Subject: Tracked robot kit for school technology rooms

Hello,

We supply technology classes in secondary schools and want to add a small tracked robot kit, the kind with triangular tracks. Pupils build it, program it, take it apart, and the next class starts again. We expect to sell 2,000 kits a year and need the complete kit to cost us no more than 65 euros.

Pupils have hex keys, small screwdrivers and spanners. There should be no soldering or gluing. Our schools already own construction parts with holes for M4 screws on an 8 mm grid, and these must bolt onto the robot. A torn track should be mendable in class from a few spares.

The finished robot is stored in a tray 240 mm long, 190 mm wide and 200 mm high inside, whichever way its sensor happens to point. Ready to run it should weigh no more than 1.3 kg.

It works indoors on lino and short carpet. On the flat it should reach 0.5 m/s with fresh cells. It should turn on the spot, climb a 20 degree ramp, and pass over cable covers 15 mm high without its belly touching. It must be able to look for walls straight ahead and square to either side without turning itself.

Power must come from ordinary AA cells, which the schools stock. Our lesson sheets are written for the Arduino Uno, so it must program like one, and pupils also want to drive it from a phone. Somebody will hold a track still with the motor running, and somebody will swap the battery leads. Neither may damage it.

Please send us a proposal.

Kind regards,
Purchasing, school technology supplies

**Design reasoning**

**What the classroom fixes**

The tray, the 8 mm grid and repeated rebuilding shape this robot more than its loads do. I budget 1.17 kg with cells, so it weighs 1.166 × 9.81 = 11.4 N. On the 20 degree ramp the tracks together must push 11.4 × sin 20 = 3.9 N, or about 2 N each. Turning on the spot is harder. If the weight rests under the lower wheels, 64 mm either side of the middle, and rubber grips with a coefficient of 0.9, each track needs 0.9 × 11.4 × 64 / 134 = 4.9 N, with the tracks 134 mm apart.

**Frame**

A moulded chassis would need a large tool for 2,000 a year and could only ever be one robot. A folded sheet chassis is cheap but gives little to rebuild. I choose beams and perforated plates with 4.2 mm holes, so the schools' own parts bolt on at any free hole.

One 24 × 8 mm extrusion in 6063 makes every beam: two rails of 144 mm, and four pieces of 96 mm for two posts and two cross beams. Each has three rows of holes 8 mm apart, repeated every 16 mm. The cost aim decides this: one die, then saw and drill. Three channels run along the section. Short steel connectors slide into the outer two of each cross beam, where a cross screw holds them, and a screw from outside pulls each joint tight. The connector ends 0.3 mm inside the beam, so the beam itself seats.

A 2 mm joining plate ties each post to its rail. One 88 × 72 mm plate serves as both deck and upright panel, again for cost. The flat plates are laser cut from 6061, which needs no tooling.

**Three wheels and one motor a side**

The lower axles are 128 mm apart and the top one is 108 mm above them. Two 25 mm gearmotors, each 57.5 mm long, won't fit end to end on one axle: they need 115 mm and there are 88 mm between the motor plates. Moving the rails apart to suit would make the robot at least 191 mm wide, too wide for the tray. So the left motor drives the front wheel and the right motor the rear one. The price is that the two tracks are loaded differently, and without encoders straight running may need trimming in software.

All six wheels are the same piece: 58.2 mm across, 8 mm wide, with 88 grooves. Milling 88 grooves into 12,000 wheels a year would break the cost aim. Extruding the toothed, spoked section leaves only sawing, facing and boring. The 8 mm bore takes either the pilot of a motor hub or two flanged bearings. In an idler, a spacer between the inner rings carries the axle screw's clamping force, and the wheel floats 0.2 mm between the flanges.

**A track that can be mended**

A one-piece belt has fewer parts, but one tear scraps it. I use 23 silicone links a side, joined by 2 mm steel pins. A fitted link covers exactly 11 grooves, or 45 degrees, so every link meshes alike. Three links lie on each wheel, four span the floor run and five each slanted run: 9 + 4 + 10 = 23.

There is no tensioner. Links are moulded at 24.5 mm pitch and stretch to 25.27 mm when the loop is closed. I estimate 8 N of tension from that, still to be tested. At 92,000 links a year, compression moulding in a multi-cavity tool suits them.

**Drive and cells**

One wheel turn moves eight links, 202 mm. At 1,130 degrees a second that is 0.634 m/s with no load. Four cells would give 6 V and about 0.42 m/s, which is too slow, so there are six, for 9 V.

The rated 0.147 N m gives 0.147 / 0.0322 = 4.6 N a track. That is over twice the ramp's 2 N but just short of the 4.9 N for a spin on grippy floor. The driver's steady limit allows about 7 N by estimate, so short spins should work, while long ones run the motor above its rated torque.

The drive wheel hangs on the motor's own shaft. With 8 N in one run and at most 18 N in the other, the two at least 45 degrees apart, the track pulls with up to 24 N; the floor adds 3 N. The wheel's middle is 20.5 mm outside the gearbox boss, so the 3.97 mm shaft sees 27 × 20.5 / 6.14 = 90 MPa. It reverses every turn. Where the flat starts, 27 × 12 / 5.1 = 64 MPa doubles to about 127 at the notch; plain steel endures about 200. The gearbox bush is the part that will wear: its maker must confirm the 27 N, or the shaft needs an outer bearing.

**Head, boards and wires**

A fixed ranger can't see sideways, and three of them would take six ports, where one on a micro servo takes three. The servo can't stand over the front motor without being raised, so its plate reaches out ahead of the deck and the case hangs down in front of the motor, 19 mm clear. The plate is 56 mm long, so that the head sees past the tracks when it looks sideways. The ranger's bent bracket is 5052, which takes a 2 mm inside radius in 2 mm sheet.

The controller stands upright on 15 mm insulating standoffs, where pupils can reach its ports. It carries an ATmega328P, as the lesson sheets require. The motor driver and radio board plug on, and the driver's socket is keyed. The driver lets a motor start at up to 2.5 A, then holds it to 1.1 A within a second. A resettable fuse and back-to-back transistors deal with shorts and swapped leads.

The cell holder hangs behind the upper cross beam, with 0.5 mm to each post. Motor leads rise through the 4 mm gaps between deck and rails, and the ranger's four wires arch over to the controller with slack for panning.

**Building and mending**

The lower cross beam gets its connectors, deck and servo; the upper one gets its panel and cell holder. Each rail is built with its motor and wheels, and each post with its top idler. The sides then close onto the cross beams. Boards, sensor head, tracks and cells follow. The boards must come ready soldered; everything else is screwed, plugged or pushed together. To change a motor, pupils take off the track, wheel and hub, then undo two M4 screws in the rail.

**Check against the brief**

- Tray: met. Width is 164 mm and height 177 mm. Length is 221 mm with the sensor ahead and 229 mm at its worst angle.
- Mass: met, at 1.17 kg with cells.
- 0.5 m/s: to be tested. Track drag may take 0.57 × (1 − 0.5/0.634) = 0.12 N m before speed falls below it, less as the cells sag: at 1.2 V an amp, fresh ones leave about 0.07 N m. If drag takes more, the motor must be faster.
- Ramp: to be tested. Rated torque gives 4.6 N a track against 2 N of slope, which leaves 2.6 N for the track's own drag. With the mass midway, it tips only if the centre is above 64 / tan 20 = 176 mm. Grip is to be tested.
- Turning on the spot: open. A long spin's 4.9 N exceeds the rated 4.6 N, so software must cut it short or the motor be stronger. Short ones are to be tested on carpet.
- 15 mm covers: met for clearance, as the motor plates are lowest, 19.75 mm up. Climbing onto a cover is to be tested.
- Looking sideways: to be tested. The head turns 90 degrees each way. With a 40 mm servo plate, about a third of the rear transducer would there face the track's edge, about 30 mm off. The 56 mm plate carries the head 16 mm further forward, and the transducer's rim clears the track by 6 mm. The track's edge still lies only about 25 degrees off the transducer's axis, so whether it echoes has to be tried. If it does, the tray leaves 240 − 229 = 11 mm to go further.
- Construction parts, hand tools, no solder or glue: met. The ranger's M1.6 nuts are fiddly.
- Mendable track: met, link by link.
- Repeated rebuilding: not shown. Locking patches and threads tapped in 2 mm plate wear; count the rebuilds they last, and fit nuts if too few.
- AA cells: met. Programming like an Uno: not shown; the controller's processor, USB link, fuse and transistors aren't in the model yet, and it needs the Uno's bootloader. Phone control is to be tested.
- Held track and swapped leads: protected as described, to be tested.
- 65 euros: not costed; quotes must come before release. One beam section, one plate for two places, one wheel for six, rails and motor plates that fit either side, and bought motors and sensor all serve it.

Other weak spots: the deck is held by two screws at its rear edge, so it flexes when a hand leans on the sensor, 100 mm ahead of them. Brackets must tie its front edge to the rails. The sensor also stands 23 mm ahead of the tracks and meets a wall first, so it needs a guard. There is no stop button beyond the slide switch.

design.py (build123d, millimetres) builds the pieces and their assembly, and ends with product, the parts list, where each made piece names the folder of its shop programs. Its other words: bodies: what moves as one, the first standing still; joins: how the copies of a body hold; joints: a tree, each at 0 in the pose drawn; couples: gears, screws, belts and cables; rolls: how it runs on the floor; springs: their two ends; cables: drawn only; order: each copy with the way it comes from, and how far; show: about six seconds of the product at work; along: threaded on before the wire is fixed; yearly: how many are made in a year; spec: the ratings, loads, sizes and flows of such a product; drives: what moves each axis. Part 1 of 2:

FILE: design.py
"""Triangular tracked robot kit. x points to the robot's left, y to its rear; it drives toward -y."""

import cmath
import math

from build123d import *


# The building system; M4 screws are tightened to 1.5 N m, and to 0.4 where they clamp nylon or a board
GRID = 8
HOLE = 4.2
SHEET = 2
CORNER = 2
M4, M3, M2 = 4, 3, 2
THREAD_PITCH = {M4: 0.7, M3: 0.5, M2: 0.4}

# Beams: three channels, the outer two open to one face and the middle one to the other
BEAM_W, BEAM_T, BEAM_PITCH = 24, 8, 2 * GRID
LONG_HOLES, SHORT_HOLES = 9, 6
LONG, SHORT = LONG_HOLES * BEAM_PITCH, SHORT_HOLES * BEAM_PITCH
CHANNEL, MIDDLE_CHANNEL, SLOT, BEAM_R = 5.8, 6.4, 3.5, 0.4
SHAFT_HOLE = 5.5  # the motor's shaft passes the rail with 0.75 all round
SHAFT_HOLES = [(GRID - LONG / 2, y) for y in (GRID, -GRID)]  # both rows, so that one rail serves for either side
CONNECTOR, CONNECTOR_L, CONNECTOR_NOSE = 5.6, 13, 4.8
CONNECTOR_DRAW = 0.3  # it ends short of the beam's end, so that its screw pulls the beam itself home
CONNECTOR_CROSS = GRID - CONNECTOR_DRAW
CONNECTOR_THREAD, CONNECTOR_DRILLED, M4_CORE = 5.2, 7, 3.3

# Wheels
WHEEL_D, WHEEL_W, WHEEL_CHAMFER = 58.2, 8, 0.3
TEETH, LINK_GROOVES = 88, 11
GROOVE_DEPTH, GROOVE_MOUTH, GROOVE_FLOOR = 0.65, 1.3, 0.8
RIM_R, NAVE_R, SPOKE_W, SPOKE_ANGLE, WINDOW_R, NAVE_FILLET = 26, 7, 3, 18, 2.5, 1.5
HUB_D, HUB_T, HUB_BORE, HUB_CHAMFER = 22, 5, 4, 0.3
PILOT_D, PILOT_L, SET_ANGLES, SET_SCREW_L = 7.95, 2, (45, 135), 8
# Set screws, and the screws of the wheels, the motors and the holder plate, have a locking patch to DIN 267-28

# Idler axles: bearing MF84ZZ, serrated flange nut DIN 6923
BEARING_D, BEARING_W, FLANGE_D, FLANGE_T, INNER_RING_D, SHIELD_D = 8, 3, 9.2, 0.6, 5.4, 7.2
WHEEL_BORE = BEARING_D  # H7: the bearings are pushed in by hand, and their flanges keep the wheel
FLANGE_NUT_H, FLANGE_NUT_D = 4.65, 10
SPACER_D, SPACER_BORE = 5.5, 4.1
END_FLOAT = 0.2  # the wheel slides this far between the flanges: the spacer takes the axle's clamping force, and the balls none

# Track links, of silicone 80 Shore A
LINKS, LINK_W, LINK_T = 23, 30, 6
LINK_ARCH = 9  # degrees by which each end turns toward the wheel: the link is moulded in the bow that the rim and the track's pull give it
LINK_STEP = 360 * LINK_GROOVES / TEETH
PIN_R = (WHEEL_D + LINK_T) / 2 / math.cos(math.radians(LINK_STEP / 2 - LINK_ARCH))  # the pins' circle round a wheel
FITTED_PITCH = 2 * PIN_R * math.sin(math.radians(LINK_STEP / 2))
SEAT = PIN_R * math.cos(math.radians(LINK_STEP / 2))  # from the line of a seated link's pins to the axle
LINK_PITCH = 24.5
# Closing a track stretches each link 0.77, to about 8 N; the links are drawn as moulded, with each pin 0.6 into the tongue that it pulls on.
# The return run stays taut to a pull of 10 N; the driver keeps up 7 N, and the floor grips with 5.
KNUCKLE_R, SHOULDER, TONGUE_W, FORK_GAP = 2.6, 2.8, 13.6, 14
WEB_T, TROUGH_FLOOR, TROUGH_MOUTH, RIB_R = 2.3, 8, 11, 0.6
LINK_HOLE_D, LINK_HOLE_X = 3.8, 7.6
LUG_H, LUG_ROOT, LUG_FOOT, LUG_TIP = 7, 0.1, (5.8, 6), (3.6, 2.4)
LUG_X, LUG_TIP_X, LUG_Y = 7.4, 7, 1.5  # across the link, and along it from the end of the web
LINK_TEETH, TOOTH_H, TOOTH_FOOT, TOOTH_TIP = 9, 0.6, 1.1, 0.65
PIN_D, PIN_L, PIN_CHAMFER = 2, 30, 0.3
FORK_HOLE, TONGUE_HOLE, FORK_GIVE = 1.7, 2.2, 0.1  # the fork grips the pin, and gives this much to the pull; the tongue turns on it
SEATED_LINKS, FLOOR_LINKS, RUN_LINKS = 3, 4, 5  # on each wheel, between the lower wheels, and in each slanted run

# Frame
RAIL_IN = SHORT / 2
RAIL_OUT = RAIL_IN + BEAM_T
TRACK_X = 67
MIDDLE_Y = -GRID
WHEELBASE = LONG - BEAM_PITCH
FRONT_Y, REAR_Y = MIDDLE_Y - WHEELBASE / 2, MIDDLE_Y + WHEELBASE / 2
AXLE_Z = 34.75  # the links under the wheels stand on their ribs
RAIL_Z = AXLE_Z + GRID
RAIL_TOP = RAIL_Z + BEAM_W / 2
POST_Z = RAIL_TOP + SHORT / 2
TOP_Z = RAIL_TOP + SHORT - GRID
BEARING_SPAN = WHEEL_W + 2 * FLANGE_T + END_FLOAT
BEARING_SPACER_L = BEARING_SPAN - 2 * BEARING_W
AXLE_SPACER_L = TRACK_X - BEARING_SPAN / 2 - RAIL_OUT - FLANGE_NUT_H
JOINING_ROWS = (-GRID, 0, GRID, 2.5 * GRID, 3.5 * GRID, 4.5 * GRID)
JOINING_L = JOINING_ROWS[-1] - JOINING_ROWS[0] + GRID
PLATE_COLUMNS, PLATE_ROWS = 11, 9
PLATE_W, PLATE_H = PLATE_COLUMNS * GRID, PLATE_ROWS * GRID
EDGE_X, EDGE_Y = (PLATE_W - GRID) / 2, (PLATE_H - GRID) / 2
ODD_HOLES = [(s * 20, t * 24) for s in (1, -1) for t in (1, -1)] + [(28, 0), (-28, 0)]  # each takes the place of two on the grid
DECK_Y = -GRID - EDGE_Y
DECK_TOP = RAIL_TOP + SHEET

# Drives: 25 mm gearmotor face, two M3 holes 17 apart round a 7 mm boss
MOTOR_D, GEARBOX_L, CAN_D, CAN_L, END_CAP_L = 25, 23, 24.4, 31, 3.5
MOTOR_BOSS, MOTOR_HOLES, MOTOR_THREAD = 7, 17, 5
SHAFT_D, SHAFT_L, SHAFT_FLAT, FLAT_L = 3.97, 25, 1.5, 14
MOTOR_SOCKET_X, MOTOR_SOCKET_H, MOTOR_POLES = 11, 7, 2.5  # JST XH
MOTOR_PLATE_T, MOTOR_PLATE_R, MOTOR_PLATE_EDGE = 4, 15, 5
DECK_GAP = 0.5  # the motor plate ends this far under the deck, so that the rail seats on the cross beam alone
MOTOR_PLATE_TOP = RAIL_TOP - DECK_GAP - AXLE_Z
BOSS_HOLE, M3_HOLE, M3_SINK = 7.2, 3.4, 6.8
MOTOR_PLATE_HOLES = [(BEAM_PITCH, 0), (BEAM_PITCH, BEAM_PITCH)]

# Pan head: SG90 servo, and an ultrasonic ranger with the HC-SR04's cans and pin order
SERVO_PLATE_W, SERVO_PLATE_L, SERVO_PLATE_ROWS = 34, 56, (3 * GRID, 2 * GRID, GRID, 0, -3 * GRID)
SERVO_Y_ON_PLATE = -12  # far enough forward for the ranger to look past the tracks
SERVO_WINDOW = 24.4, 12.8  # passes a case of up to 23 x 12.2 with its lead laid down its end; the ears cover the gaps
SERVO_L, SERVO_W, SERVO_BELOW, SERVO_ABOVE, TOWER_H = 22.2, 11.8, 15.9, 6.7, 4
EAR_SPAN, EAR_T, EAR_HOLES, SPLINE_X = 32.2, 2.4, 28, -5.2
SPLINE_D, SPLINE_TEETH, SPLINE_L = 4.8, 20, 3.2
HORN_L, HORN_T, HORN_BOSS, HORN_SCREWS, HORN_LIFT = 32, 1.5, 6.9, 10, 2.3
SERVO_X, SERVO_PLATE_Y = GRID / 2, FRONT_Y - SERVO_PLATE_ROWS[0]
SERVO_Y, SERVO_Z = SERVO_PLATE_Y + SERVO_Y_ON_PLATE, DECK_TOP + SHEET
PAN_X, TOWER_TOP = SERVO_X + SPLINE_X, SERVO_Z + SERVO_ABOVE + TOWER_H
FOOT_Z = TOWER_TOP + HORN_LIFT
FOOT_W, FOOT_D, FOOT_HOLES, NECK_W, BEND_R, M2_HOLE = 39, 12, 15.5, 20.5, 2, 2.2
FACE_Y, FACE_W, FACE_H, FACE_Z, FACE_R = -12, 50, 25, 24.5, 3
SONAR_D, SONAR_L, SONAR_X, SONAR_HOLE = 16, 12, 13, 16.3
MESH_D, MESH_DEPTH, MESH_PITCH, MESH_OPENING, CONE_D, CONE_H = 13.2, 1.2, 1.3, 0.9, 7, 2
PIN_SLOT, PIN_SLOT_Z, CRYSTAL_SLOT, CRYSTAL_Z = (12, 4.4), 8, (11.5, 5), -7.5
RANGER_W, RANGER_H, RANGER_HOLES, RANGER_HOLE = 47, 21, (43, 17), 1.8

# Boards: 2.54 mm headers
PCB, BOARD_R, PIN, POST, PIN_HOLE, TERMINAL_HOLE = 1.6, 4, 2.54, 0.64, 1, 1.2
HEADER_H, POST_L, TAIL_L, SOCKET_H, PLUG_L = 2.5, 6, 3, 8.5, 14
GRIP = 0.03  # by how much a contact is tighter than what plugs into it
STANDOFF_L, STANDOFF_X, STANDOFF_THREAD = 15, 3 * GRID, 7
BOARD_Y = -BEAM_T / 2 - SHEET - STANDOFF_L
SHIELD_X, ANALOG_Y = 9.5 * PIN, 26.2  # Arduino Uno shield rows
PORT_X = 30
PORT_ROWS = [ANALOG_Y - k * PIN for k in range(8)] + [ANALOG_Y - (8.6 + k) * PIN for k in range(6)]  # D0 to D13
USED_PORTS = TRIGGER_PORT, ECHO_PORT, SERVO_PORT = 2, 3, 8
BATTERY_TERMINAL, TERMINAL_PITCH = (31, -18), 3.5
DRIVER_W, DRIVER_H, DRIVER_Y, DRIVER_HOLES = 40, 24, -15, (32, 16)
SIGNAL_PINS, POWER_PINS, DRIVER_ROW = 8, 4, 9.7
KEY_WAYS = (2, 5)  # plugged in the signal socket and without a pin on the driver: turned round or shifted, it doesn't go in
CHIP_Y, CHIP_BODY, CHIP_SPAN, CHIP_LEGS, CHIP_PITCH = 1, (5, 4.4, 1.1), 6.4, 8, 0.65  # JEDEC MO-153, 16 leads
OUTLET_X, OUTLET_Y, OUTLET_L, OUTLET_W, OUTLET_H, OUTLET_PIN = 9, 0.5, 9.2, 8.4, 7.2, 1.2  # 3.5 mm pluggable terminal
TERMINAL_L, TERMINAL_WIRE_Z = 10, 3.6
RADIO_L, RADIO_W, RADIO_T, RADIO_SOCKET, RADIO_PINS = 39, 16, 1.2, (-11.5, 18), 4
RADIO_PIN_X, RADIO_HOLE_X, RADIO_HOLE = 4, 8.5, 2.2

# Cell holder for six IEC LR6 cells
HOLDER_W, HOLDER_L, HOLDER_H, HOLDER_WALL, HOLDER_FLOOR, EYELET = 95, 56.8, 16, 1.1, 2, 2.4
CELLS, CELL_PITCH, CELL_D, CELL_L, BUTTON_H = 6, 15.4, 14.3, 50.3, 0.8
HOLDER_SCREWS = [(s * 2 * CELL_PITCH, s * 20) for s in (1, -1)]  # between the cells, clear of the cross beam
CELL_Z = HOLDER_FLOOR + CELL_D / 2
CELL_WAYS = [((k - (CELLS - 1) / 2) * CELL_PITCH, 1 - 2 * (k % 2)) for k in range(CELLS)]  # each cell's place, and where its plus end points
HOLDER_IN = HOLDER_L / 2 - HOLDER_WALL
SPRING_L = 2 * HOLDER_IN - CELL_L - BUTTON_H

UP = (Align.CENTER, Align.CENTER, Align.MIN)
DOWN = (Align.CENTER, Align.CENTER, Align.MAX)


def spread(count, pitch):
    """Places at an even pitch, centred on zero."""
    return [(k - (count - 1) / 2) * pitch for k in range(count)]


def flat(*points):
    """Complex numbers as points of a sketch."""
    return [(p.real, p.imag) for p in points]


def pairs(x, y):
    """The four corners of a pattern."""
    return [(s * x, t * y) for s in (1, -1) for t in (1, -1)]


# ---------------------------------------------------------------- frame


def beam_section():
    with BuildSketch() as section:
        Rectangle(BEAM_W, BEAM_T)
        Rectangle(MIDDLE_CHANNEL, CHANNEL, mode=Mode.SUBTRACT)
        with Locations((0, BEAM_T / 2)):
            Rectangle(SLOT, BEAM_T, mode=Mode.SUBTRACT)
        with GridLocations(2 * GRID, 0, 2, 1):
            Rectangle(CHANNEL, CHANNEL, mode=Mode.SUBTRACT)
            with Locations((0, -BEAM_T / 2)):
                Rectangle(SLOT, BEAM_T, mode=Mode.SUBTRACT)
        fillet(section.vertices(), BEAM_R)
    return section.sketch


def beam(holes):
    with BuildPart() as part:
        with BuildSketch(Plane.YZ):
            add(beam_section())
        extrude(amount=holes * BEAM_PITCH / 2, both=True)
        with GridLocations(BEAM_PITCH, GRID, holes, 3):
            Hole(HOLE / 2)
    return part.part


def make_long_beam():
    with BuildPart() as part:
        add(beam(LONG_HOLES))
        with Locations(SHAFT_HOLES):
            Hole(SHAFT_HOLE / 2)
    return part.part


def make_short_beam():
    return beam(SHORT_HOLES)


def make_beam_connector():
    """Slides into a beam's channel: one thread along it, and one across at the beam's first hole."""
    with BuildPart() as part:
        with BuildSketch():
            RectangleRounded(CONNECTOR, CONNECTOR, BEAM_R)
        extrude(amount=-CONNECTOR_L)
        with Locations((0, 0, -CONNECTOR_L)):  # the corners are turned off to a lead-in
            Cone(CONNECTOR_NOSE / 2, CONNECTOR_NOSE / 2 + CONNECTOR_L, CONNECTOR_L, align=UP, mode=Mode.INTERSECT)
        Cylinder(M4 / 2, CONNECTOR_THREAD, align=DOWN, mode=Mode.SUBTRACT)
        Cylinder(M4_CORE / 2, CONNECTOR_DRILLED, align=DOWN, mode=Mode.SUBTRACT)
        with Locations(Pos(0, 0, -CONNECTOR_CROSS) * Rot(90, 0, 0)):
            Hole(M4 / 2)
    return part.part


def make_joining_plate():
    with BuildPart() as part:
        with BuildSketch():
            with Locations((0, (JOINING_ROWS[0] + JOINING_ROWS[-1]) / 2)):
                RectangleRounded(BEAM_W, JOINING_L, CORNER / 2)
            with Locations([(x, y) for y in JOINING_ROWS for x in spread(3, GRID)]):
                Circle(HOLE / 2, mode=Mode.SUBTRACT)
        extrude(amount=SHEET)
    return part.part


def motor_plate_blank():
    side = MOTOR_PLATE_R + BEAM_PITCH + MOTOR_PLATE_EDGE
    with BuildSketch() as blank:
        with Locations((-MOTOR_PLATE_R, -MOTOR_PLATE_R)):
            Rectangle(side, MOTOR_PLATE_R + MOTOR_PLATE_TOP, align=Align.MIN)
        fillet([v for v in blank.vertices() if min(v.X, v.Y) > 0], MOTOR_PLATE_EDGE)
        fillet([v for v in blank.vertices() if min(v.X, v.Y) < 0], MOTOR_PLATE_R)
        Circle(BOSS_HOLE / 2, mode=Mode.SUBTRACT)
    return blank.sketch


def make_motor_plate():
    with BuildPart() as part:
        extrude(motor_plate_blank(), amount=MOTOR_PLATE_T)
        with Locations(MOTOR_PLATE_HOLES):
            Hole(M4 / 2)
        with Locations([(x, 0, MOTOR_PLATE_T) for x in spread(2, MOTOR_HOLES)]):
            CounterSinkHole(M3_HOLE / 2, M3_SINK / 2, counter_sink_angle=90)
    return part.part


def make_grid_plate():
    grid = [(x, y) for y in spread(PLATE_ROWS, GRID) for x in spread(PLATE_COLUMNS, GRID)]
    with BuildPart() as part:
        with BuildSketch():
            RectangleRounded(PLATE_W, PLATE_H, CORNER)
            with Locations([p for p in grid if all(math.dist(p, odd) > GRID / 2 for odd in ODD_HOLES)] + ODD_HOLES):
                Circle(HOLE / 2, mode=Mode.SUBTRACT)
        extrude(amount=SHEET)
    return part.part


def holder_plate_blank():
    with BuildSketch() as blank:
        RectangleRounded(PLATE_W, PLATE_H, CORNER)
        with GridLocations(GRID, 2 * EDGE_Y, PLATE_COLUMNS - 2, 2):
            Circle(HOLE / 2, mode=Mode.SUBTRACT)
    return blank.sketch


def make_holder_plate():
    # Carries the cell holder behind the upper cross beam; it is tapped for its own screws and for the holder's
    with BuildPart() as part:
        extrude(holder_plate_blank(), amount=SHEET)
        with Locations(pairs(EDGE_X, EDGE_Y)):
            Hole(M4 / 2)
        with Locations(HOLDER_SCREWS):
            Hole(M3 / 2)
    return part.part


def servo_plate_blank():
    with BuildSketch() as blank:
        RectangleRounded(SERVO_PLATE_W, SERVO_PLATE_L, CORNER)
        with Locations([(x, y) for y in SERVO_PLATE_ROWS for x in spread(4, GRID)]):
            Circle(HOLE / 2, mode=Mode.SUBTRACT)
        with Locations((0, SERVO_Y_ON_PLATE)):
            RectangleRounded(*SERVO_WINDOW, 0.5, mode=Mode.SUBTRACT)
    return blank.sketch


def make_servo_plate():
    with BuildPart() as part:
        extrude(servo_plate_blank(), amount=SHEET)
        with Locations([(x, SERVO_Y_ON_PLATE) for x in spread(2, EAR_HOLES)]):
            Hole(M2 / 2)
    return part.part


def bracket_foot():
    """The part of the sensor bracket that lies under the horn, up to the bend."""
    with BuildSketch() as foot:
        Rectangle(FOOT_W, FOOT_D)
        Rectangle(NECK_W, -FACE_Y - SHEET - BEND_R, align=(Align.CENTER, Align.MAX))
        fillet([v for v in foot.vertices() if abs(v.X) > NECK_W], CORNER)
        fillet([v for v in foot.vertices() if math.dist((abs(v.X), v.Y), (NECK_W / 2, -FOOT_D / 2)) < 0.1], CORNER / 2)
        Circle(BOSS_HOLE / 2, mode=Mode.SUBTRACT)
        with GridLocations(2 * HORN_SCREWS, 0, 2, 1):
            Circle(M2_HOLE / 2, mode=Mode.SUBTRACT)
        with GridLocations(2 * FOOT_HOLES, 0, 2, 1):
            Circle(HOLE / 2, mode=Mode.SUBTRACT)
    return foot.sketch


def bracket_face():
    """The upright part, from the bend; y is the height above the foot's underside."""
    with BuildSketch() as face:
        with Locations((0, FACE_Z)):
            RectangleRounded(FACE_W, FACE_H, FACE_R)
        with Locations((0, SHEET + BEND_R)):
            Rectangle(NECK_W, FACE_Z - SHEET - BEND_R, align=(Align.CENTER, Align.MIN))
        fillet([v for v in face.vertices() if math.dist((abs(v.X), v.Y), (NECK_W / 2, FACE_Z - FACE_H / 2)) < 0.1], CORNER)
        with Locations((0, FACE_Z)):
            with GridLocations(2 * SONAR_X, 0, 2, 1):
                Circle(SONAR_HOLE / 2, mode=Mode.SUBTRACT)
            with GridLocations(*RANGER_HOLES, 2, 2):
                Circle(M2 / 2, mode=Mode.SUBTRACT)
            with Locations((0, PIN_SLOT_Z)):
                SlotOverall(*PIN_SLOT, mode=Mode.SUBTRACT)
            with Locations((0, CRYSTAL_Z)):
                SlotOverall(*CRYSTAL_SLOT, mode=Mode.SUBTRACT)
    return face.sketch


def make_sensor_bracket():
    with BuildPart() as part:
        extrude(bracket_foot(), amount=SHEET)
        with BuildSketch(Plane.YZ):
            with Locations((FACE_Y + SHEET + BEND_R, SHEET + BEND_R)):
                Circle(BEND_R + SHEET)
                Circle(BEND_R, mode=Mode.SUBTRACT)
                Rectangle(BEND_R + SHEET, BEND_R + SHEET, align=(Align.MAX, Align.MAX), mode=Mode.INTERSECT)
        extrude(amount=NECK_W / 2, both=True)
        with BuildSketch(Plane.XZ.offset(-FACE_Y)):
            add(bracket_face())
        extrude(amount=-SHEET)
    return part.part


# ---------------------------------------------------------------- wheels and tracks


def wheel_rim():
    """The corners of the toothed outline; a groove lies on the x axis."""
    tip, root = WHEEL_D / 2, WHEEL_D / 2 - GROOVE_DEPTH
    groove = [(tip, -GROOVE_MOUTH / 2), (root, -GROOVE_FLOOR / 2), (root, GROOVE_FLOOR / 2), (tip, GROOVE_MOUTH / 2)]
    return flat(*[cmath.rect(r, k * math.tau / TEETH + side / r) for k in range(TEETH) for r, side in groove])


def wheel_windows():
    """Eight windows between the spokes; the four narrow ones end in keyholes for the hub's screws."""
    with BuildSketch() as windows:
        Circle(RIM_R)
        Circle(NAVE_R, mode=Mode.SUBTRACT)
        for angle in (SPOKE_ANGLE, -SPOKE_ANGLE, 90 + SPOKE_ANGLE, 90 - SPOKE_ANGLE):
            Rectangle(WHEEL_D, SPOKE_W, rotation=angle, mode=Mode.SUBTRACT)
        fillet([v for v in windows.vertices() if math.hypot(v.X, v.Y) > RIM_R - 0.1], WINDOW_R)
        fillet([v for v in windows.vertices() if math.hypot(v.X, v.Y) < NAVE_R + 0.1 and min(abs(v.X), abs(v.Y)) > HOLE / 2], NAVE_FILLET)
        with PolarLocations(GRID, 4):
            Circle(HOLE / 2)
    return windows.sketch


def make_wheel():
    with BuildPart() as part:
        with BuildSketch():
            Polygon(*wheel_rim(), align=None)
            add(wheel_windows(), mode=Mode.SUBTRACT)
        extrude(amount=WHEEL_W / 2, both=True)
        Hole(WHEEL_BORE / 2)
        chamfer([e for e in part.edges().filter_by(GeomType.CIRCLE) if e.is_closed], WHEEL_CHAMFER)
    return part.part


def make_hub():
    """Shaft connector: its pilot centres the wheel, and two set screws lock it on the motor's shaft."""
    with BuildPart() as part:
        Cylinder(HUB_D / 2, HUB_T, align=DOWN)
        Cylinder(PILOT_D / 2, PILOT_L, align=UP)
        rims = part.edges().filter_by(GeomType.CIRCLE)
        chamfer(rims.group_by(SortBy.RADIUS)[-1] + rims.group_by(Axis.Z)[-1], HUB_CHAMFER)
        Hole(HUB_BORE / 2)
        with GridLocations(2 * GRID, 0, 2, 1):
            Hole(M4 / 2)
        with GridLocations(0, 2 * GRID, 1, 2):
            Hole(HOLE / 2)
        with Locations([Pos(0, 0, -HUB_T / 2) * Rot(0, 0, a) * Rot(0, 90, 0) for a in SET_ANGLES]):
            Cylinder(M3 / 2, HUB_D, align=UP, mode=Mode.SUBTRACT)
    return part.part


def spacer(outside, bore, length):
    with BuildPart() as part:
        Cylinder(outside / 2, length, align=UP)
        Hole(bore / 2)
    return part.part


def make_axle_spacer():
    return spacer(SPACER_D, SPACER_BORE, AXLE_SPACER_L)


def make_bearing_spacer():
    return spacer(SPACER_D, SPACER_BORE, BEARING_SPACER_L)


def link_end(along, inward):
    """A point of the link's straight end at +y, as y + z j: along it from the web, and from its middle toward the wheel."""
    return 1j * SEAT + cmath.rect(1, math.radians(LINK_ARCH)) * complex(along, inward - (WHEEL_D + LINK_T) / 2)


def link_side():
    """The link seen along its pins: a thin web that follows the rim, between two thick ends."""
    rim, face, arch = WHEEL_D / 2, LINK_T / 2, math.radians(LINK_ARCH)
    pin, shoulder = complex(LINK_PITCH / 2), (LINK_PITCH / 2 - link_end(0, 0).real) / math.cos(arch) - SHOULDER
    knuckle = [pin + cmath.rect(KNUCKLE_R, arch + math.radians(a)) for a in (82, 0, -82)]
    mouth = link_end(TROUGH_MOUTH / 2 - (rim + LINK_T) * arch, -face)
    floor = 1j * SEAT + cmath.rect(rim + WEB_T, TROUGH_FLOOR / 2 / (rim + WEB_T) - math.pi / 2)
    with BuildSketch() as side:
        with BuildLine():
            Polyline(*flat(link_end(0, face), link_end(shoulder, face), knuckle[0]))
            ThreePointArc(*flat(*knuckle))
            Polyline(*flat(knuckle[2], link_end(shoulder, -face), mouth, floor))
            mirror(about=Plane.YZ)
            for end, radius in ((link_end(0, face), rim), (floor, rim + WEB_T)):
                ThreePointArc(*flat(end, 1j * (SEAT - radius), -end.conjugate()))
        make_face()
        fillet([v for v in side.vertices() if min(abs(complex(abs(v.X), v.Y) - corner) for corner in (mouth, floor)) < 0.1], RIB_R)
    return side.sketch


def link_teeth():
    """The toothed band between the lugs: it lies on the rim from end to end."""
    pitch, flank = 360 / TEETH, math.degrees(math.atan(2 * TOOTH_H / (TOOTH_FOOT - TOOTH_TIP)))
    with BuildSketch() as band:
        with Locations((0, SEAT)):
            Circle(WHEEL_D / 2 + WEB_T / 2)
            Circle(WHEEL_D / 2, mode=Mode.SUBTRACT)
            Rectangle(LINK_PITCH - 2 * SHOULDER, WHEEL_D, align=(Align.CENTER, Align.MAX), mode=Mode.INTERSECT)
            with PolarLocations(WHEEL_D / 2 - TOOTH_H / 2, LINK_TEETH, -90 - pitch * (LINK_TEETH // 2), pitch * LINK_TEETH):
                Trapezoid(TOOTH_FOOT, TOOTH_H, flank, rotation=90)
    return band.sketch


def link_body():
    """A link without its pin holes. The tongue points to +y, the lugs to +z; the pins lie at z = 0."""
    body, side, teeth = LINK_PITCH / 2 - SHOULDER, link_side(), link_teeth()
    foot = link_end(LUG_Y, LINK_T / 2)
    with BuildPart() as part:
        extrude(Plane.YZ * side, amount=LINK_W / 2, both=True)
        with Locations([(x, body) for x in spread(2, TONGUE_W + LINK_W)]):
            Box(LINK_W, 2 * SHOULDER, 2 * LINK_T, align=(Align.CENTER, Align.MIN, Align.CENTER), mode=Mode.SUBTRACT)
        with Locations((0, -body)):
            Box(FORK_GAP, 2 * SHOULDER, 2 * LINK_T, align=(Align.CENTER, Align.MAX, Align.CENTER), mode=Mode.SUBTRACT)
        with GridLocations(2 * LINK_HOLE_X, 0, 2, 1):
            Hole(LINK_HOLE_D / 2)
        for across, end in pairs(1, 1):
            face = Pos(0, end * foot.real, foot.imag) * Rot(end * LINK_ARCH, 0, 0)
            with BuildSketch(face * Pos(across * LUG_X, 0, -LUG_ROOT)):
                Rectangle(*LUG_FOOT)
            with BuildSketch(face * Pos(across * LUG_TIP_X, 0, LUG_H)):
                Rectangle(*LUG_TIP)
            loft(ruled=True)
        extrude(Plane.YZ * teeth, amount=WHEEL_W / 2, both=True)
    return part.part


def make_track_link():
    with BuildPart() as part:
        add(link_body())
        with Locations(Pos(0, LINK_PITCH / 2) * Rot(0, 90, 0)):
            Hole(TONGUE_HOLE / 2)
        with Locations(Pos(0, -LINK_PITCH / 2) * Rot(0, 90, 0)):
            Hole(FORK_HOLE / 2)
    return part.part


def make_track_pin():
    with BuildPart() as part:
        Cylinder(PIN_D / 2, PIN_L)
        chamfer(part.edges().filter_by(GeomType.CIRCLE), PIN_CHAMFER)
    return part.part


def track_pins():
    """The pins of a track as y + z j: round the front wheel from below, over the top, round the rear wheel and back along the floor."""
    heel = math.degrees(math.asin((WHEELBASE - FLOOR_LINKS * FITTED_PITCH) / 2 / PIN_R))
    wrap = SEATED_LINKS * LINK_STEP
    wheels = [(FRONT_Y, AXLE_Z, heel - 90, RUN_LINKS), (MIDDLE_Y, TOP_Z, 90 + wrap / 2, RUN_LINKS), (REAR_Y, AXLE_Z, wrap - 90 - heel, FLOOR_LINKS)]
    seated = [[complex(y, z) + cmath.rect(PIN_R, math.radians(start - k * LINK_STEP)) for k in range(SEATED_LINKS + 1)] for y, z, start, _ in wheels]
    pins = []
    for here, there, (*_, run) in zip(seated, seated[1:] + seated[:1], wheels):
        pins += here + [here[-1] + (there[0] - here[-1]) * k / run for k in range(1, run)]
    return pins


def link_place(x, fork, tongue):
    middle, inward = (fork + tongue) / 2, (tongue - fork) * -1j
    return Plane((x, middle.real, middle.imag), x_dir=(-1, 0, 0), z_dir=(0, inward.real, inward.imag)).location


# ---------------------------------------------------------------- boards


def port_pins(row):
    """Signal, 5 V and ground of one digital port."""
    return [(-PORT_X - x, PORT_ROWS[row]) for x in spread(3, PIN)]


def ways(count, keys=()):
    """The places of a row's contacts, without those that key it."""
    return [x for k, x in enumerate(spread(count, PIN)) if k not in keys]


def signal_pins(y=0):
    return [(x, y + DRIVER_ROW) for x in ways(SIGNAL_PINS, KEY_WAYS)]


def power_pins(y=0):
    return [(x, y - DRIVER_ROW) for x in ways(POWER_PINS)]


RING_HOLES = [(x, y) for y in spread(PLATE_ROWS, GRID) for x in spread(PLATE_COLUMNS, GRID) if abs(x) == EDGE_X or abs(y) == EDGE_Y]
RADIO_SOCKET_PINS = [(RADIO_SOCKET[0], RADIO_SOCKET[1] + y) for y in spread(RADIO_PINS, PIN)]
BATTERY_PINS = [(BATTERY_TERMINAL[0] + x, BATTERY_TERMINAL[1]) for x in spread(2, TERMINAL_PITCH)]
OUTLET_PINS = [(s * (OUTLET_X + OUTLET_PIN), OUTLET_Y + y) for s in (1, -1) for y in spread(2, TERMINAL_PITCH)]


def make_controller_board():
    with BuildPart() as part:
        with BuildSketch():
            RectangleRounded(PLATE_W, PLATE_H, BOARD_R)
            with Locations(RING_HOLES):
                Circle(HOLE / 2, mode=Mode.SUBTRACT)
            with Locations(signal_pins(DRIVER_Y) + power_pins(DRIVER_Y) + RADIO_SOCKET_PINS + [p for row in USED_PORTS for p in port_pins(row)]):
                Circle(PIN_HOLE / 2, mode=Mode.SUBTRACT)
            with Locations(BATTERY_PINS):
                Circle(TERMINAL_HOLE / 2, mode=Mode.SUBTRACT)
        extrude(amount=PCB)
    return part.part


def make_driver_board():
    with BuildPart() as part:
        with BuildSketch():
            RectangleRounded(DRIVER_W, DRIVER_H, BOARD_R)
            with GridLocations(*DRIVER_HOLES, 2, 2):
                Circle(HOLE / 2, mode=Mode.SUBTRACT)
            with Locations(signal_pins() + power_pins()):
                Circle(PIN_HOLE / 2, mode=Mode.SUBTRACT)
            with Locations(OUTLET_PINS):
                Circle(TERMINAL_HOLE / 2, mode=Mode.SUBTRACT)
        extrude(amount=PCB)
    return part.part


def make_radio_board():
    with BuildPart() as part:
        with BuildSketch():
            Rectangle(RADIO_L, RADIO_W, align=(Align.MIN, Align.CENTER))
            with Locations([(RADIO_PIN_X, y) for y in spread(RADIO_PINS, PIN)]):
                Circle(PIN_HOLE / 2, mode=Mode.SUBTRACT)
            with Locations((RADIO_HOLE_X, 0)):
                Circle(RADIO_HOLE / 2, mode=Mode.SUBTRACT)
        extrude(amount=RADIO_T)
    return part.part


# ---------------------------------------------------------------- bought: fasteners and bearings


def make_cap_screw(length):
    """ISO 4762 M4."""
    with BuildPart() as part:
        Cylinder(3.5, 4, align=UP)
        chamfer(part.edges().sort_by(Axis.Z)[-1], 0.35)
        Cylinder(M4 / 2, length, align=DOWN)
        chamfer(part.edges().sort_by(Axis.Z)[0], 0.45)
        with BuildSketch(Plane.XY.offset(4)):
            RegularPolygon(1.5, 6, major_radius=False)
        extrude(amount=-2.2, mode=Mode.SUBTRACT)
    return part.part


def make_countersunk_screw():
    """ISO 10642 M3x8."""
    with BuildPart() as part:
        Cone(M3 / 2, 3.36, 1.86, align=DOWN)
        Cylinder(M3 / 2, 8, align=DOWN)
        with BuildSketch():
            RegularPolygon(1, 6, major_radius=False)
        extrude(amount=-1.3, mode=Mode.SUBTRACT)
    return part.part


def make_set_screw():
    """ISO 4026 M3."""
    with BuildPart() as part:
        Cylinder(M3 / 2, SET_SCREW_L, align=DOWN)
        chamfer(part.edges().sort_by(Axis.Z)[0], 0.35)
        with BuildSketch():
            RegularPolygon(0.75, 6, major_radius=False)
        extrude(amount=-2, mode=Mode.SUBTRACT)
    return part.part


def make_pan_screw(d, length, head, height, point=0):
    """ISO 7045, or a tapping screw if it has a point."""
    with BuildPart() as part:
        Cylinder(head / 2, height, align=UP)
        fillet(part.edges().sort_by(Axis.Z)[-1], 0.55 * height)
        Cylinder(d / 2, length - point, align=DOWN)
        if point:
            with Locations((0, 0, point - length)):
                Cone(0.1 * d, d / 2, point, align=DOWN)
        with Locations([Pos(0, 0, height) * Rot(0, 0, a) for a in (0, 90)]):
            Box(0.55 * head, 0.14 * head, 0.6 * height, align=DOWN, mode=Mode.SUBTRACT)
    return part.part


def make_nut(d, flats, height):
    """ISO 4032."""
    with BuildPart() as part:
        Cylinder(flats / math.sqrt(3), height, align=UP)
        chamfer(part.edges().filter_by(GeomType.CIRCLE), 0.07 * flats)
        with BuildSketch():
            RegularPolygon(flats / 2, 6, major_radius=False)
        extrude(amount=height, mode=Mode.INTERSECT)
        Hole(d / 2)
    return part.part


def make_flange_nut():
    """DIN 6923 M4."""
    with BuildPart() as part:
        add(make_nut(M4, 7, FLANGE_NUT_H))
        Cylinder(FLANGE_NUT_D / 2, 0.8, align=UP)
        with Locations((0, 0, 0.8)):
            Cone(FLANGE_NUT_D / 2, 3.3, 0.8, align=UP)
        Hole(M4 / 2)
    return part.part


def make_standoff():
    with BuildPart() as part:
        with BuildSketch():
            RegularPolygon(3.5, 6, major_radius=False)
        extrude(amount=STANDOFF_L)
        with Locations(Pos(0, 0, STANDOFF_L), Rot(180, 0, 0)):
            Cylinder(M4 / 2, STANDOFF_THREAD, align=DOWN, mode=Mode.SUBTRACT)
    return part.part


def make_nylon_spacer():
    return spacer(7, HOLE, BEAM_T)


def make_outer_ring():
    """The flange's face is at z = 0; the shields lie back from both faces."""
    with BuildPart() as part:
        Cylinder(BEARING_D / 2, BEARING_W, align=DOWN)
        Cylinder(FLANGE_D / 2, FLANGE_T, align=DOWN)
        Hole(INNER_RING_D / 2 + 0.03)
        with Locations((0, 0, 0), (0, 0, -BEARING_W)):
            Cylinder(SHIELD_D / 2, 0.5, mode=Mode.SUBTRACT)
    return part.part


def make_inner_ring():
    with BuildPart() as part:
        Cylinder(INNER_RING_D / 2, BEARING_W, align=DOWN)
        Hole(M4 / 2)
    return part.part


# ---------------------------------------------------------------- bought: motors, servo and ranger


def make_gearmotor():
    """Gearbox and motor can; the mounting face is at z = 0."""
    with BuildPart() as part:
        Cylinder(MOTOR_D / 2, GEARBOX_L, align=DOWN)
        chamfer(part.edges().filter_by(GeomType.CIRCLE), 0.4)
        with Locations((0, 0, -GEARBOX_L)):
            Cylinder(CAN_D / 2 - 0.6, 0.5, align=DOWN)
        with Locations((0, 0, -GEARBOX_L - 0.5)):
            Cylinder(CAN_D / 2, CAN_L - 0.5, align=DOWN)
        Cylinder(MOTOR_BOSS / 2, 2.5, align=UP)
        Cylinder(SHAFT_D / 2 + 0.02, 20, mode=Mode.SUBTRACT)
        with GridLocations(MOTOR_HOLES, 0, 2, 1):
            Cylinder(M3 / 2, MOTOR_THREAD, align=DOWN, mode=Mode.SUBTRACT)
        with Locations((0, 0, -GEARBOX_L - 2.5)):
            with PolarLocations(CAN_D / 2, 2, start_angle=135):
                Box(1.6, 4, 1, mode=Mode.SUBTRACT)
        with Locations((0, 0, -GEARBOX_L - CAN_L)):  # the notches that stake the brush cap
            with PolarLocations(CAN_D / 2, 2):
                Box(1.6, 3, 2, align=UP, mode=Mode.SUBTRACT)
    return part.part


def make_motor_shaft():
    with BuildPart() as part:
        with Locations((0, 0, -10)):
            Cylinder(SHAFT_D / 2, SHAFT_L + 10, align=UP)
        chamfer(part.edges().sort_by(Axis.Z)[-1], 0.3)
        with Locations((SHAFT_FLAT, 0, SHAFT_L)):
            Box(SHAFT_D, SHAFT_D, FLAT_L, align=(Align.MIN, Align.CENTER, Align.MAX), mode=Mode.SUBTRACT)
    return part.part


def make_motor_end_cap():
    """Brush cap and terminal board, with a tab for the socket."""
    with BuildPart() as part:
        Cylinder(CAN_D / 2, END_CAP_L, align=DOWN)
        with Locations((MOTOR_SOCKET_X, 0, -END_CAP_L)):
            Box(9, 10, PCB, align=UP)
        with Locations((0, 0, -END_CAP_L)):
            Cylinder(3, 1.5, align=DOWN)
            Cylinder(1, 5, align=DOWN)
    return part.part


def make_motor_socket():
    with BuildPart() as part:
        Box(5.8, 7.4, MOTOR_SOCKET_H, align=UP)
        with Locations((0, 0, MOTOR_SOCKET_H)):
            Box(4.2 - GRIP, 5.8 - GRIP, 5, align=DOWN, mode=Mode.SUBTRACT)
            with Locations((2.5, 0)):
                Box(1, 2, 5, align=DOWN, mode=Mode.SUBTRACT)
    return part.part


def make_motor_plug():
    """Its wire face is at z = 0; a rib keys it in the socket."""
    with BuildPart() as part:
        Box(4.2, 5.8, 7, align=DOWN)
        with Locations((2.4, 0)):
            Box(0.6, 1.8, 7, align=DOWN)
        with GridLocations(0, MOTOR_POLES, 1, 2):
            Cylinder(0.9, 2, align=DOWN, mode=Mode.SUBTRACT)
    return part.part


def make_servo():
    """The ears' underside is at z = 0."""
    with BuildPart() as part:
        with BuildSketch(Plane.XY.offset(-SERVO_BELOW)):
            RectangleRounded(SERVO_L, SERVO_W, 0.8)
        extrude(amount=SERVO_BELOW + SERVO_ABOVE)
        with BuildSketch():
            RectangleRounded(EAR_SPAN, SERVO_W, 0.8)
            with GridLocations(EAR_HOLES, 0, 2, 1):
                Circle(M2_HOLE / 2, mode=Mode.SUBTRACT)
            with GridLocations(EAR_SPAN, 0, 2, 1):
                Rectangle(EAR_SPAN - EAR_HOLES, 1.1, mode=Mode.SUBTRACT)
        extrude(amount=EAR_T)
        with BuildSketch(Plane.XY.offset(SERVO_ABOVE)):
            with Locations((SPLINE_X, 0)):
                Circle(SERVO_W / 2 - 0.1)
                with Locations((SERVO_W / 2, 0)):
                    Circle(2.7)
        extrude(amount=TOWER_H)
        with BuildSketch(Plane.XY.offset(4 - SERVO_BELOW)):  # the seam of the bottom cover
            Rectangle(EAR_SPAN, EAR_SPAN)
            RectangleRounded(SERVO_L - 0.4, SERVO_W - 0.4, 0.6, mode=Mode.SUBTRACT)
        extrude(amount=0.3, mode=Mode.SUBTRACT)
        with Locations((SPLINE_X, 0, SERVO_ABOVE + TOWER_H)):
            Cylinder(SPLINE_D / 2 + 0.03, TOWER_H, align=DOWN, mode=Mode.SUBTRACT)
    return part.part


def spline_section():
    corners = [cmath.rect(SPLINE_D / 2 - 0.25 * (k % 2), k * math.pi / SPLINE_TEETH) for k in range(2 * SPLINE_TEETH)]
    with BuildSketch() as section:
        Polygon(*flat(*corners), align=None)
    return section.sketch


def make_servo_output():
    """z = 0 at the top of the gear tower."""
    with BuildPart() as part:
        Cylinder(SPLINE_D / 2, TOWER_H, align=DOWN)
        extrude(spline_section(), amount=SPLINE_L)
        with Locations((0, 0, SPLINE_L)):
            Cylinder(M2 / 2, 5, align=DOWN, mode=Mode.SUBTRACT)
    return part.part


def make_servo_horn():
    """z = 0 at the top of the gear tower; the arms lie on the bracket's foot."""
    arm = HORN_LIFT + SHEET
    with BuildPart() as part:
        with BuildSketch(Plane.XY.offset(arm)):
            tip = HORN_L / 2 - 2
            Polygon((tip, 2), (0, 3.2), (-tip, 2), (-tip, -2), (0, -3.2), (tip, -2), align=None)
            Circle(4.2)
            with GridLocations(2 * tip, 0, 2, 1):
                Circle(2)
            with Locations([(s * x, 0) for s in (1, -1) for x in (5.5, 7.5, 12.5, 14.5)]):
                Circle(0.5, mode=Mode.SUBTRACT)
            with GridLocations(2 * HORN_SCREWS, 0, 2, 1):
                Circle(0.75, mode=Mode.SUBTRACT)
        extrude(amount=HORN_T)
        with Locations((0, 0, 0.6)):
            Cylinder(HORN_BOSS / 2, arm - 0.6, align=UP)
        extrude(spline_section(), amount=SPLINE_L, mode=Mode.SUBTRACT)
        with Locations((0, 0, arm + HORN_T)):
            CounterBoreHole(M2_HOLE / 2, 2.3, HORN_T)
    return part.part


def make_ranger_board():
    """The side that carries the transducers is at z = 0; the chips are behind."""
    with BuildPart() as part:
        with BuildSketch():
            Rectangle(RANGER_W, RANGER_H)
            with GridLocations(*RANGER_HOLES, 2, 2):
                Circle(RANGER_HOLE / 2, mode=Mode.SUBTRACT)
            with Locations([(x, PIN_SLOT_Z) for x in spread(4, PIN)]):
                Circle(PIN_HOLE / 2, mode=Mode.SUBTRACT)
        extrude(amount=-PCB)
        with Locations([(x, -1, -PCB) for x in spread(3, SONAR_X)]):
            Box(4, 9, 1.6, align=DOWN)
    return part.part


def make_transducer():
    with BuildPart() as part:
        Cylinder(SONAR_D / 2, SONAR_L, align=UP)
        fillet(part.edges().sort_by(Axis.Z)[-1], 0.5)
        with Locations((0, 0, SONAR_L)):
            Cylinder(MESH_D / 2, MESH_DEPTH, align=DOWN, mode=Mode.SUBTRACT)
            Cylinder(MESH_D / 2 - 0.5, MESH_DEPTH + CONE_H + 0.5, align=DOWN, mode=Mode.SUBTRACT)
        with Locations((0, 0, SONAR_L - MESH_DEPTH - 0.5)):  # the dished cone that sounds
            Cone(1, CONE_D / 2, CONE_H, align=DOWN)
            Cone(0.5, CONE_D / 2 - 0.3, CONE_H - 0.5, align=DOWN, mode=Mode.SUBTRACT)
    return part.part


def make_transducer_mesh():
    openings = spread(9, MESH_PITCH)
    with BuildPart() as part:
        with BuildSketch():
            Circle(MESH_D / 2)
            with Locations([(x, y) for x in openings for y in openings if math.hypot(x, y) < MESH_D / 2 - MESH_OPENING]):
                Rectangle(MESH_OPENING, MESH_OPENING, mode=Mode.SUBTRACT)
        extrude(amount=0.3)
    return part.part


def make_ranger_crystal():
    with BuildPart() as part:
        with BuildSketch():
            SlotOverall(10.2, 3.8)
        extrude(amount=3.4)
        fillet(part.edges().group_by(Axis.Z)[-1], 0.5)
    return part.part


# ---------------------------------------------------------------- bought: bridge chip, connectors, holder and cells


def make_bridge_chip():
    with BuildPart() as part:
        Box(*CHIP_BODY, align=UP)
        chamfer(part.edges().group_by(Axis.Z)[-1], 0.15)
        with GridLocations(CHIP_PITCH, 0, CHIP_LEGS, 1):
            Box(0.25, CHIP_SPAN, 0.15, align=UP)
            Box(0.25, CHIP_SPAN - 1.2, 0.6, align=UP)
    return part.part


def make_pin_header(count, keys=()):
    with BuildPart() as part:
        Box(count * PIN, PIN, HEADER_H, align=UP)
        with Locations([(x, 0, -TAIL_L) for x in ways(count, keys)]):
            Box(POST, POST, TAIL_L + HEADER_H + POST_L, align=UP)
    return part.part


def make_angled_header():
    """Four posts along -x, from a row of tails on the y axis."""
    with BuildPart() as part:
        with Locations((-RADIO_PIN_X, 0)):
            Box(HEADER_H, RADIO_PINS * PIN, PIN, align=(Align.MIN, Align.CENTER, Align.MIN))
        with Locations([(POST / 2, y, (PIN + POST) / 2) for y in spread(RADIO_PINS, PIN)]):
            Box(RADIO_PIN_X + POST_L + POST / 2, POST, POST, align=(Align.MAX, Align.CENTER, Align.MAX))
            Box(POST, POST, TAIL_L + PIN / 2, align=(Align.MAX, Align.CENTER, Align.MAX))
    return part.part


def make_pin_socket(count, keys=()):
    with BuildPart() as part:
        Box(count * PIN, PIN, SOCKET_H, align=UP)
        with Locations([(x, 0) for x in ways(count, keys)]):
            Box(POST, POST, TAIL_L, align=DOWN)
            with Locations((0, 0, SOCKET_H)):
                Box(POST - GRIP, POST - GRIP, POST_L + 0.5, align=DOWN, mode=Mode.SUBTRACT)
    return part.part


def make_wire_plug(count):
    """The crimp housing at the end of a jumper wire or a servo lead."""
    with BuildPart() as part:
        Box(count * PIN - 0.1, PIN - 0.1, PLUG_L, align=UP)
        with GridLocations(PIN, 0, count, 1):
            Box(POST - GRIP, POST - GRIP, POST_L + 0.5, align=UP, mode=Mode.SUBTRACT)
            with Locations((0, 0, PLUG_L)):
                Box(1.7, 1.7, 3, align=DOWN, mode=Mode.SUBTRACT)
            with Locations((0, -PIN / 2, 5)):
                Box(1.4, 0.8, 2.5, mode=Mode.SUBTRACT)
    return part.part


def make_motor_outlet():
    """The header of a pluggable terminal: its back is at x = 0 and its mouth faces +x."""
    with BuildPart() as part:
        Box(OUTLET_L, OUTLET_W, OUTLET_H, align=(Align.MIN, Align.CENTER, Align.MIN))
        with Locations((OUTLET_L, 0, TERMINAL_WIRE_Z)):
            Box(6.5, 7 - GRIP, 5.4 - GRIP, align=(Align.MAX, Align.CENTER, Align.CENTER), mode=Mode.SUBTRACT)
        with Locations([(0, y, 1) for y in spread(2, TERMINAL_PITCH)]):
            Box(1.2, 1.6, 4.5, align=UP, mode=Mode.SUBTRACT)
        with Locations([(OUTLET_PIN, y) for y in spread(2, TERMINAL_PITCH)]):
            Box(0.8, 0.8, TAIL_L, align=DOWN)
    return part.part

def make_terminal_plug():
    """Its nose points to -x; the wires enter from +x, under two clamp screws."""
    with BuildPart() as part:
        with Locations((0, 0, 0.3)):
            Box(TERMINAL_L, OUTLET_W, OUTLET_H + 2, align=(Align.MIN, Align.CENTER, Align.MIN))
        chamfer(part.edges().filter_by(Axis.Y).group_by(Axis.Z)[-1], 0.8)
        with Locations((0, 0, TERMINAL_WIRE_Z)):
            Box(6.3, 7, 5.4, align=(Align.MAX, Align.CENTER, Align.CENTER))
        with Locations((1, 0, OUTLET_H + 0.1)):
            Box(5.5, 2.2, 1.2, align=(Align.MAX, Align.CENTER, Align.MIN))
        with Locations([(TERMINAL_L / 2, y, OUTLET_H + 2.3) for y in spread(2, TERMINAL_PITCH)]):
            Cylinder(1.4, 2, align=DOWN, mode=Mode.SUBTRACT)
            Box(0.5, 2.4, 2.6, align=DOWN, mode=Mode.SUBTRACT)
        with Locations([(TERMINAL_L, y, TERMINAL_WIRE_Z) for y in spread(2, TERMINAL_PITCH)]):
            Box(8, 2.4, 2.8, mode=Mode.SUBTRACT)
    return part.part


def make_battery_terminal():
    """A two-pole screw terminal; the wires enter from -y."""
    with BuildPart() as part:
        Box(2 * TERMINAL_PITCH + 0.4, 6.5, 8.5, align=UP)
        with GridLocations(TERMINAL_PITCH, 0, 2, 1):
            Box(0.8, 0.8, TAIL_L, align=DOWN)
            with Locations((0, 0, 8.5)):
                Cylinder(1.4, 1.5, align=DOWN, mode=Mode.SUBTRACT)
            with Locations((0, -3.25, TERMINAL_WIRE_Z)):
                Box(2.4, 6, 2.8, mode=Mode.SUBTRACT)
    return part.part


def make_cell_holder():
    with BuildPart() as part:
        with BuildSketch():
            RectangleRounded(HOLDER_W, HOLDER_L, 1)
        extrude(amount=HOLDER_H)
        with Locations((0, 0, HOLDER_FLOOR)):
            Box(HOLDER_W - 2 * HOLDER_WALL, 2 * HOLDER_IN, HOLDER_H, align=UP, mode=Mode.SUBTRACT)
            with GridLocations(CELL_PITCH, 20, CELLS - 1, 2):
                Box(1.2, 12, 4, align=UP)
                Box(0.6, 8, CELL_D / 2 + 3.5, align=UP)
                with Locations((0, 0, CELL_D / 2 + 3.5)):  # claws that the cells snap past
                    Cylinder(1, 8, rotation=(90, 0, 0))
        with Locations(HOLDER_SCREWS):
            Hole(M3_HOLE / 2)
        with Locations([Pos(x, end * HOLDER_IN, CELL_Z) * Rot(90, 0, 0) for x, end in [*CELL_WAYS, (CELL_WAYS[0][0], -1)]]):
            Cylinder(EYELET / 2, 4 * HOLDER_WALL, mode=Mode.SUBTRACT)
    return part.part


def make_contact_spring():
    """A conical spring, 8 long when free, pressed between the holder's wall at z = 0 and a cell."""
    wire, fitted = 0.6, SPRING_L + 0.2
    with BuildPart() as part:
        Cylinder(5, wire, align=UP)
        with BuildLine() as coil:
            Helix((fitted - wire) / 3.5, fitted - wire, 4.5, center=(0, 0, wire / 2), cone_angle=-38)
        with BuildSketch(Plane(coil.line @ 0, z_dir=coil.line % 0)):
            Circle(0.45 * wire)
        sweep(is_frenet=True)
        with Locations((0, 0, fitted)):
            Cylinder(2, wire, align=DOWN)
    return part.part


def make_contact_button(strap):
    """The plus contact, riveted through the holder's wall; a strap leads from it to the next cell's spring."""
    with BuildPart() as part:
        Cylinder(2.5, BUTTON_H, align=UP)
        Cylinder(EYELET / 2, HOLDER_WALL, align=DOWN)
        with Locations((0, 0, -HOLDER_WALL)):
            Cylinder(2, 0.4, align=DOWN)
        if strap:
            Box(CELL_PITCH - 5, 1.5, 0.4, align=(Align.MIN, Align.CENTER, Align.MIN))
    return part.part


def make_cell():
    with BuildPart() as part:
        Cylinder(CELL_D / 2, CELL_L - 1.2, align=UP)
        chamfer(part.edges().filter_by(GeomType.CIRCLE), 0.4)
        Cylinder(2.55, CELL_L, align=UP)
    return part.part


# ---------------------------------------------------------------- places


def toward(point, z_dir, x_dir):
    return Plane(point, x_dir=x_dir, z_dir=z_dir).location


def outward(side, x, y, z):
    """On the left (1) or right (-1) side, x from the middle: z points out and y up."""
    return toward((side * x, y, z), (side, 0, 0), (0, side, 0))


def forward(x, y, z):
    return toward((x, y, z), (0, -1, 0), (1, 0, 0))


def rearward(x, y, z):
    return toward((x, y, z), (0, 1, 0), (-1, 0, 0))


def wheel_place(side, y, z, angle):
    """Turned to the angle, and on to where its grooves take the teeth of the links that lie on it."""
    middle = min(((a + b) / 2 - complex(y, z) for a, b in zip(TRACK, TRACK[1:])), key=abs)
    return outward(side, TRACK_X, y, z) * Rot(0, 0, side * (angle - math.remainder(angle - math.degrees(cmath.phase(middle)), 360 / TEETH)))


SIDES = (1, -1)
FLIP = Rot(180, 0, 0)
TRACK = track_pins()
MOTORS = {1: FRONT_Y, -1: REAR_Y}  # the right motor lies at the opposite corner
IDLERS = {"left rear idler": (1, REAR_Y, AXLE_Z, 34), "left top idler": (1, MIDDLE_Y, TOP_Z, 9), "right front idler": (-1, FRONT_Y, AXLE_Z, 42), "right top idler": (-1, MIDDLE_Y, TOP_Z, 20)}
DRIVE_ANGLE = -27
DRIVE_AT = [wheel_place(s, MOTORS[s], AXLE_Z, DRIVE_ANGLE) for s in SIDES]
IDLER_AT = [wheel_place(*idler) for idler in IDLERS.values()]
BEARING_AT = [at * turn * Pos(0, 0, BEARING_SPAN / 2) for at in IDLER_AT for turn in (Location(), FLIP)]
MOTOR_AT = [outward(s, RAIL_IN - MOTOR_PLATE_T, MOTORS[s], AXLE_Z) for s in SIDES]
MOTOR_SOCKET_AT = [at * Pos(MOTOR_SOCKET_X, 0, -GEARBOX_L - CAN_L - END_CAP_L) * FLIP for at in MOTOR_AT]
MOTOR_PLUG_AT = [at * Pos(0, 0, MOTOR_SOCKET_H + 2) for at in MOTOR_SOCKET_AT]
LINK_AT = [link_place(s * TRACK_X, TRACK[k], TRACK[(k + 1) % LINKS]) for s in SIDES for k in range(LINKS)]
LOWER_ENDS = [(s, y) for s in SIDES for y in (-GRID, GRID)]
UPPER_ENDS = [(s, POST_Z + z) for s in SIDES for z in (-GRID, GRID)]
POST_BOLTS = [(s, RAIL_TOP + z) for s in SIDES for z in (GRID, GRID + BEAM_PITCH)]
SERVO_BOLTS = [SERVO_X + x for x in spread(2, 3 * GRID)]
PLATE_AT = forward(0, -BEAM_T / 2, POST_Z)
HOLDER_PLATE_AT = rearward(0, BEAM_T / 2, POST_Z)
HOLDER_AT = HOLDER_PLATE_AT * Pos(0, 0, SHEET)
SPRING_AT = [HOLDER_AT * toward((x, -way * HOLDER_IN, CELL_Z), (0, way, 0), (1, 0, 0)) for x, way in CELL_WAYS]
BUTTON_AT = [HOLDER_AT * toward((x, way * HOLDER_IN, CELL_Z), (0, -way, 0), (1, 0, 0)) for x, way in CELL_WAYS]
CONTROLLER_AT = forward(0, BOARD_Y, POST_Z)
BOARD_FACE = CONTROLLER_AT * Pos(0, 0, PCB)
DRIVER_AT = BOARD_FACE * Pos(0, DRIVER_Y, SOCKET_H + HEADER_H)
OUTLET_AT = [DRIVER_AT * Pos(s * OUTLET_X, OUTLET_Y, PCB) * Rot(0, 0, 90 - 90 * s) for s in SIDES]
RADIO_AT = BOARD_FACE * toward((RADIO_SOCKET[0] + PIN / 2 + RADIO_T, RADIO_SOCKET[1], SOCKET_H), (-1, 0, 0), (0, 0, 1))
PAN_AT = Pos(PAN_X, SERVO_Y, TOWER_TOP)
RANGER_AT = forward(PAN_X, SERVO_Y + FACE_Y + SHEET, FOOT_Z + FACE_Z)
RANGER_BOLTS = [RANGER_AT * Pos(s * RANGER_HOLES[0] / 2, s * RANGER_HOLES[1] / 2) for s in SIDES]
RANGER_HEADER_AT = RANGER_AT * toward((0, PIN_SLOT_Z, -PCB), (0, 0, -1), (0, -1, 0))
RANGER_PLUG_AT = [RANGER_AT * toward((x, PIN_SLOT_Z + RADIO_PIN_X, -PCB - PIN / 2), (0, 1, 0), (1, 0, 0)) for x in spread(4, PIN)]
JUMPER_PINS = [port_pins(TRIGGER_PORT)[2], port_pins(ECHO_PORT)[0], port_pins(TRIGGER_PORT)[0], port_pins(TRIGGER_PORT)[1]]  # ground, echo, trigger, 5 V: the ranger's pins along +x
PORT_PLUG_AT = [BOARD_FACE * Pos(*pin, HEADER_H) for pin in JUMPER_PINS]
SERVO_PLUG_AT = BOARD_FACE * Pos(-PORT_X, PORT_ROWS[SERVO_PORT], HEADER_H)

if __name__ == "__main__":
    long_beam, short_beam, connector, joining_plate = make_long_beam(), make_short_beam(), make_beam_connector(), make_joining_plate()
    grid_plate, motor_plate, wheel, hub = make_grid_plate(), make_motor_plate(), make_wheel(), make_hub()
    link, pin, axle_spacer, bearing_spacer = make_track_link(), make_track_pin(), make_axle_spacer(), make_bearing_spacer()
    screw = {length: make_cap_screw(length) for length in (8, 12, 14, 16, 30)}
    nut, flange_nut, standoff, nylon_spacer = make_nut(M4, 7, 3.2), make_flange_nut(), make_standoff(), make_nylon_spacer()
    countersunk, set_screw, outer_ring, inner_ring = make_countersunk_screw(), make_set_screw(), make_outer_ring(), make_inner_ring()
    holder_screw, ear_screw, horn_screw = make_pan_screw(M3, 6, 5.6, 2.4), make_pan_screw(M2, 10, 4, 1.6), make_pan_screw(M2, 8, 3.8, 1.66, 1.6)
    ranger_screw, ranger_nut = make_pan_screw(1.6, 10, 3.2, 1.3), make_nut(1.6, 3.2, 1.3)
    motor, shaft, end_cap, motor_socket, motor_plug = make_gearmotor(), make_motor_shaft(), make_motor_end_cap(), make_motor_socket(), make_motor_plug()
    transducer, mesh, outlet, terminal_plug = make_transducer(), make_transducer_mesh(), make_motor_outlet(), make_terminal_plug()
    port_header, jumper_plug, socket_4 = make_pin_header(3), make_wire_plug(1), make_pin_socket(4)
    spring, button, cell = make_contact_spring(), make_contact_button(True), make_cell()

    assembly = Compound(children=[
        *[toward((s * (RAIL_IN + BEAM_T / 2), MIDDLE_Y, RAIL_Z), (-1, 0, 0), (0, s, 0)) * long_beam for s in SIDES],  # Long beam
        *[toward((s * (RAIL_IN + BEAM_T / 2), 0, POST_Z), (s, 0, 0), (0, 0, 1)) * short_beam for s in SIDES],  # Short beam
        Pos(0, 0, RAIL_Z + GRID) * short_beam,  # Short beam-3
        rearward(0, 0, POST_Z) * short_beam,  # Short beam-4
        *[outward(s, RAIL_IN - CONNECTOR_DRAW, y, RAIL_Z + GRID) * connector for s, y in LOWER_ENDS],  # Beam connector
        *[outward(s, RAIL_IN - CONNECTOR_DRAW, 0, z) * Rot(0, 0, 90) * connector for s, z in UPPER_ENDS],  # Beam connector
        *[outward(s, RAIL_OUT, 0, RAIL_Z) * joining_plate for s in SIDES],  # Joining plate
        *[outward(s, RAIL_OUT + SHEET, y, RAIL_Z + GRID) * screw[14] for s, y in LOWER_ENDS],  # Screw M4x14
        *[outward(s, RAIL_OUT + SHEET, 0, z) * screw[14] for s, z in POST_BOLTS],  # Screw M4x14
        *[outward(s, RAIL_IN, 0, z) * FLIP * Rot(0, 0, 30) * nut for s, z in POST_BOLTS],  # Nut M4
        *[outward(s, RAIL_OUT, 0, z) * screw[12] for s, z in UPPER_ENDS],  # Screw M4x12
        Pos(0, DECK_Y, RAIL_TOP) * grid_plate,  # Grid plate-1
        PLATE_AT * grid_plate,  # Grid plate-2
        *[Pos(s * EDGE_X, y, RAIL_TOP - BEAM_T) * FLIP * screw[16] for s, y in LOWER_ENDS],  # Screw M4x16
        *[Pos(s * EDGE_X, -GRID, DECK_TOP) * flange_nut for s in SIDES],  # Flange nut
        *[forward(s * EDGE_X, -BEAM_T / 2 - SHEET, z) * screw[8] for s, z in UPPER_ENDS],  # Screw M4x8
        *[at * motor_plate for at in MOTOR_AT],  # Motor plate
        *[at * motor for at in MOTOR_AT],  # Gearmotor
        *[at * Pos(0, 0, -GEARBOX_L - CAN_L) * end_cap for at in MOTOR_AT],  # Motor end cap
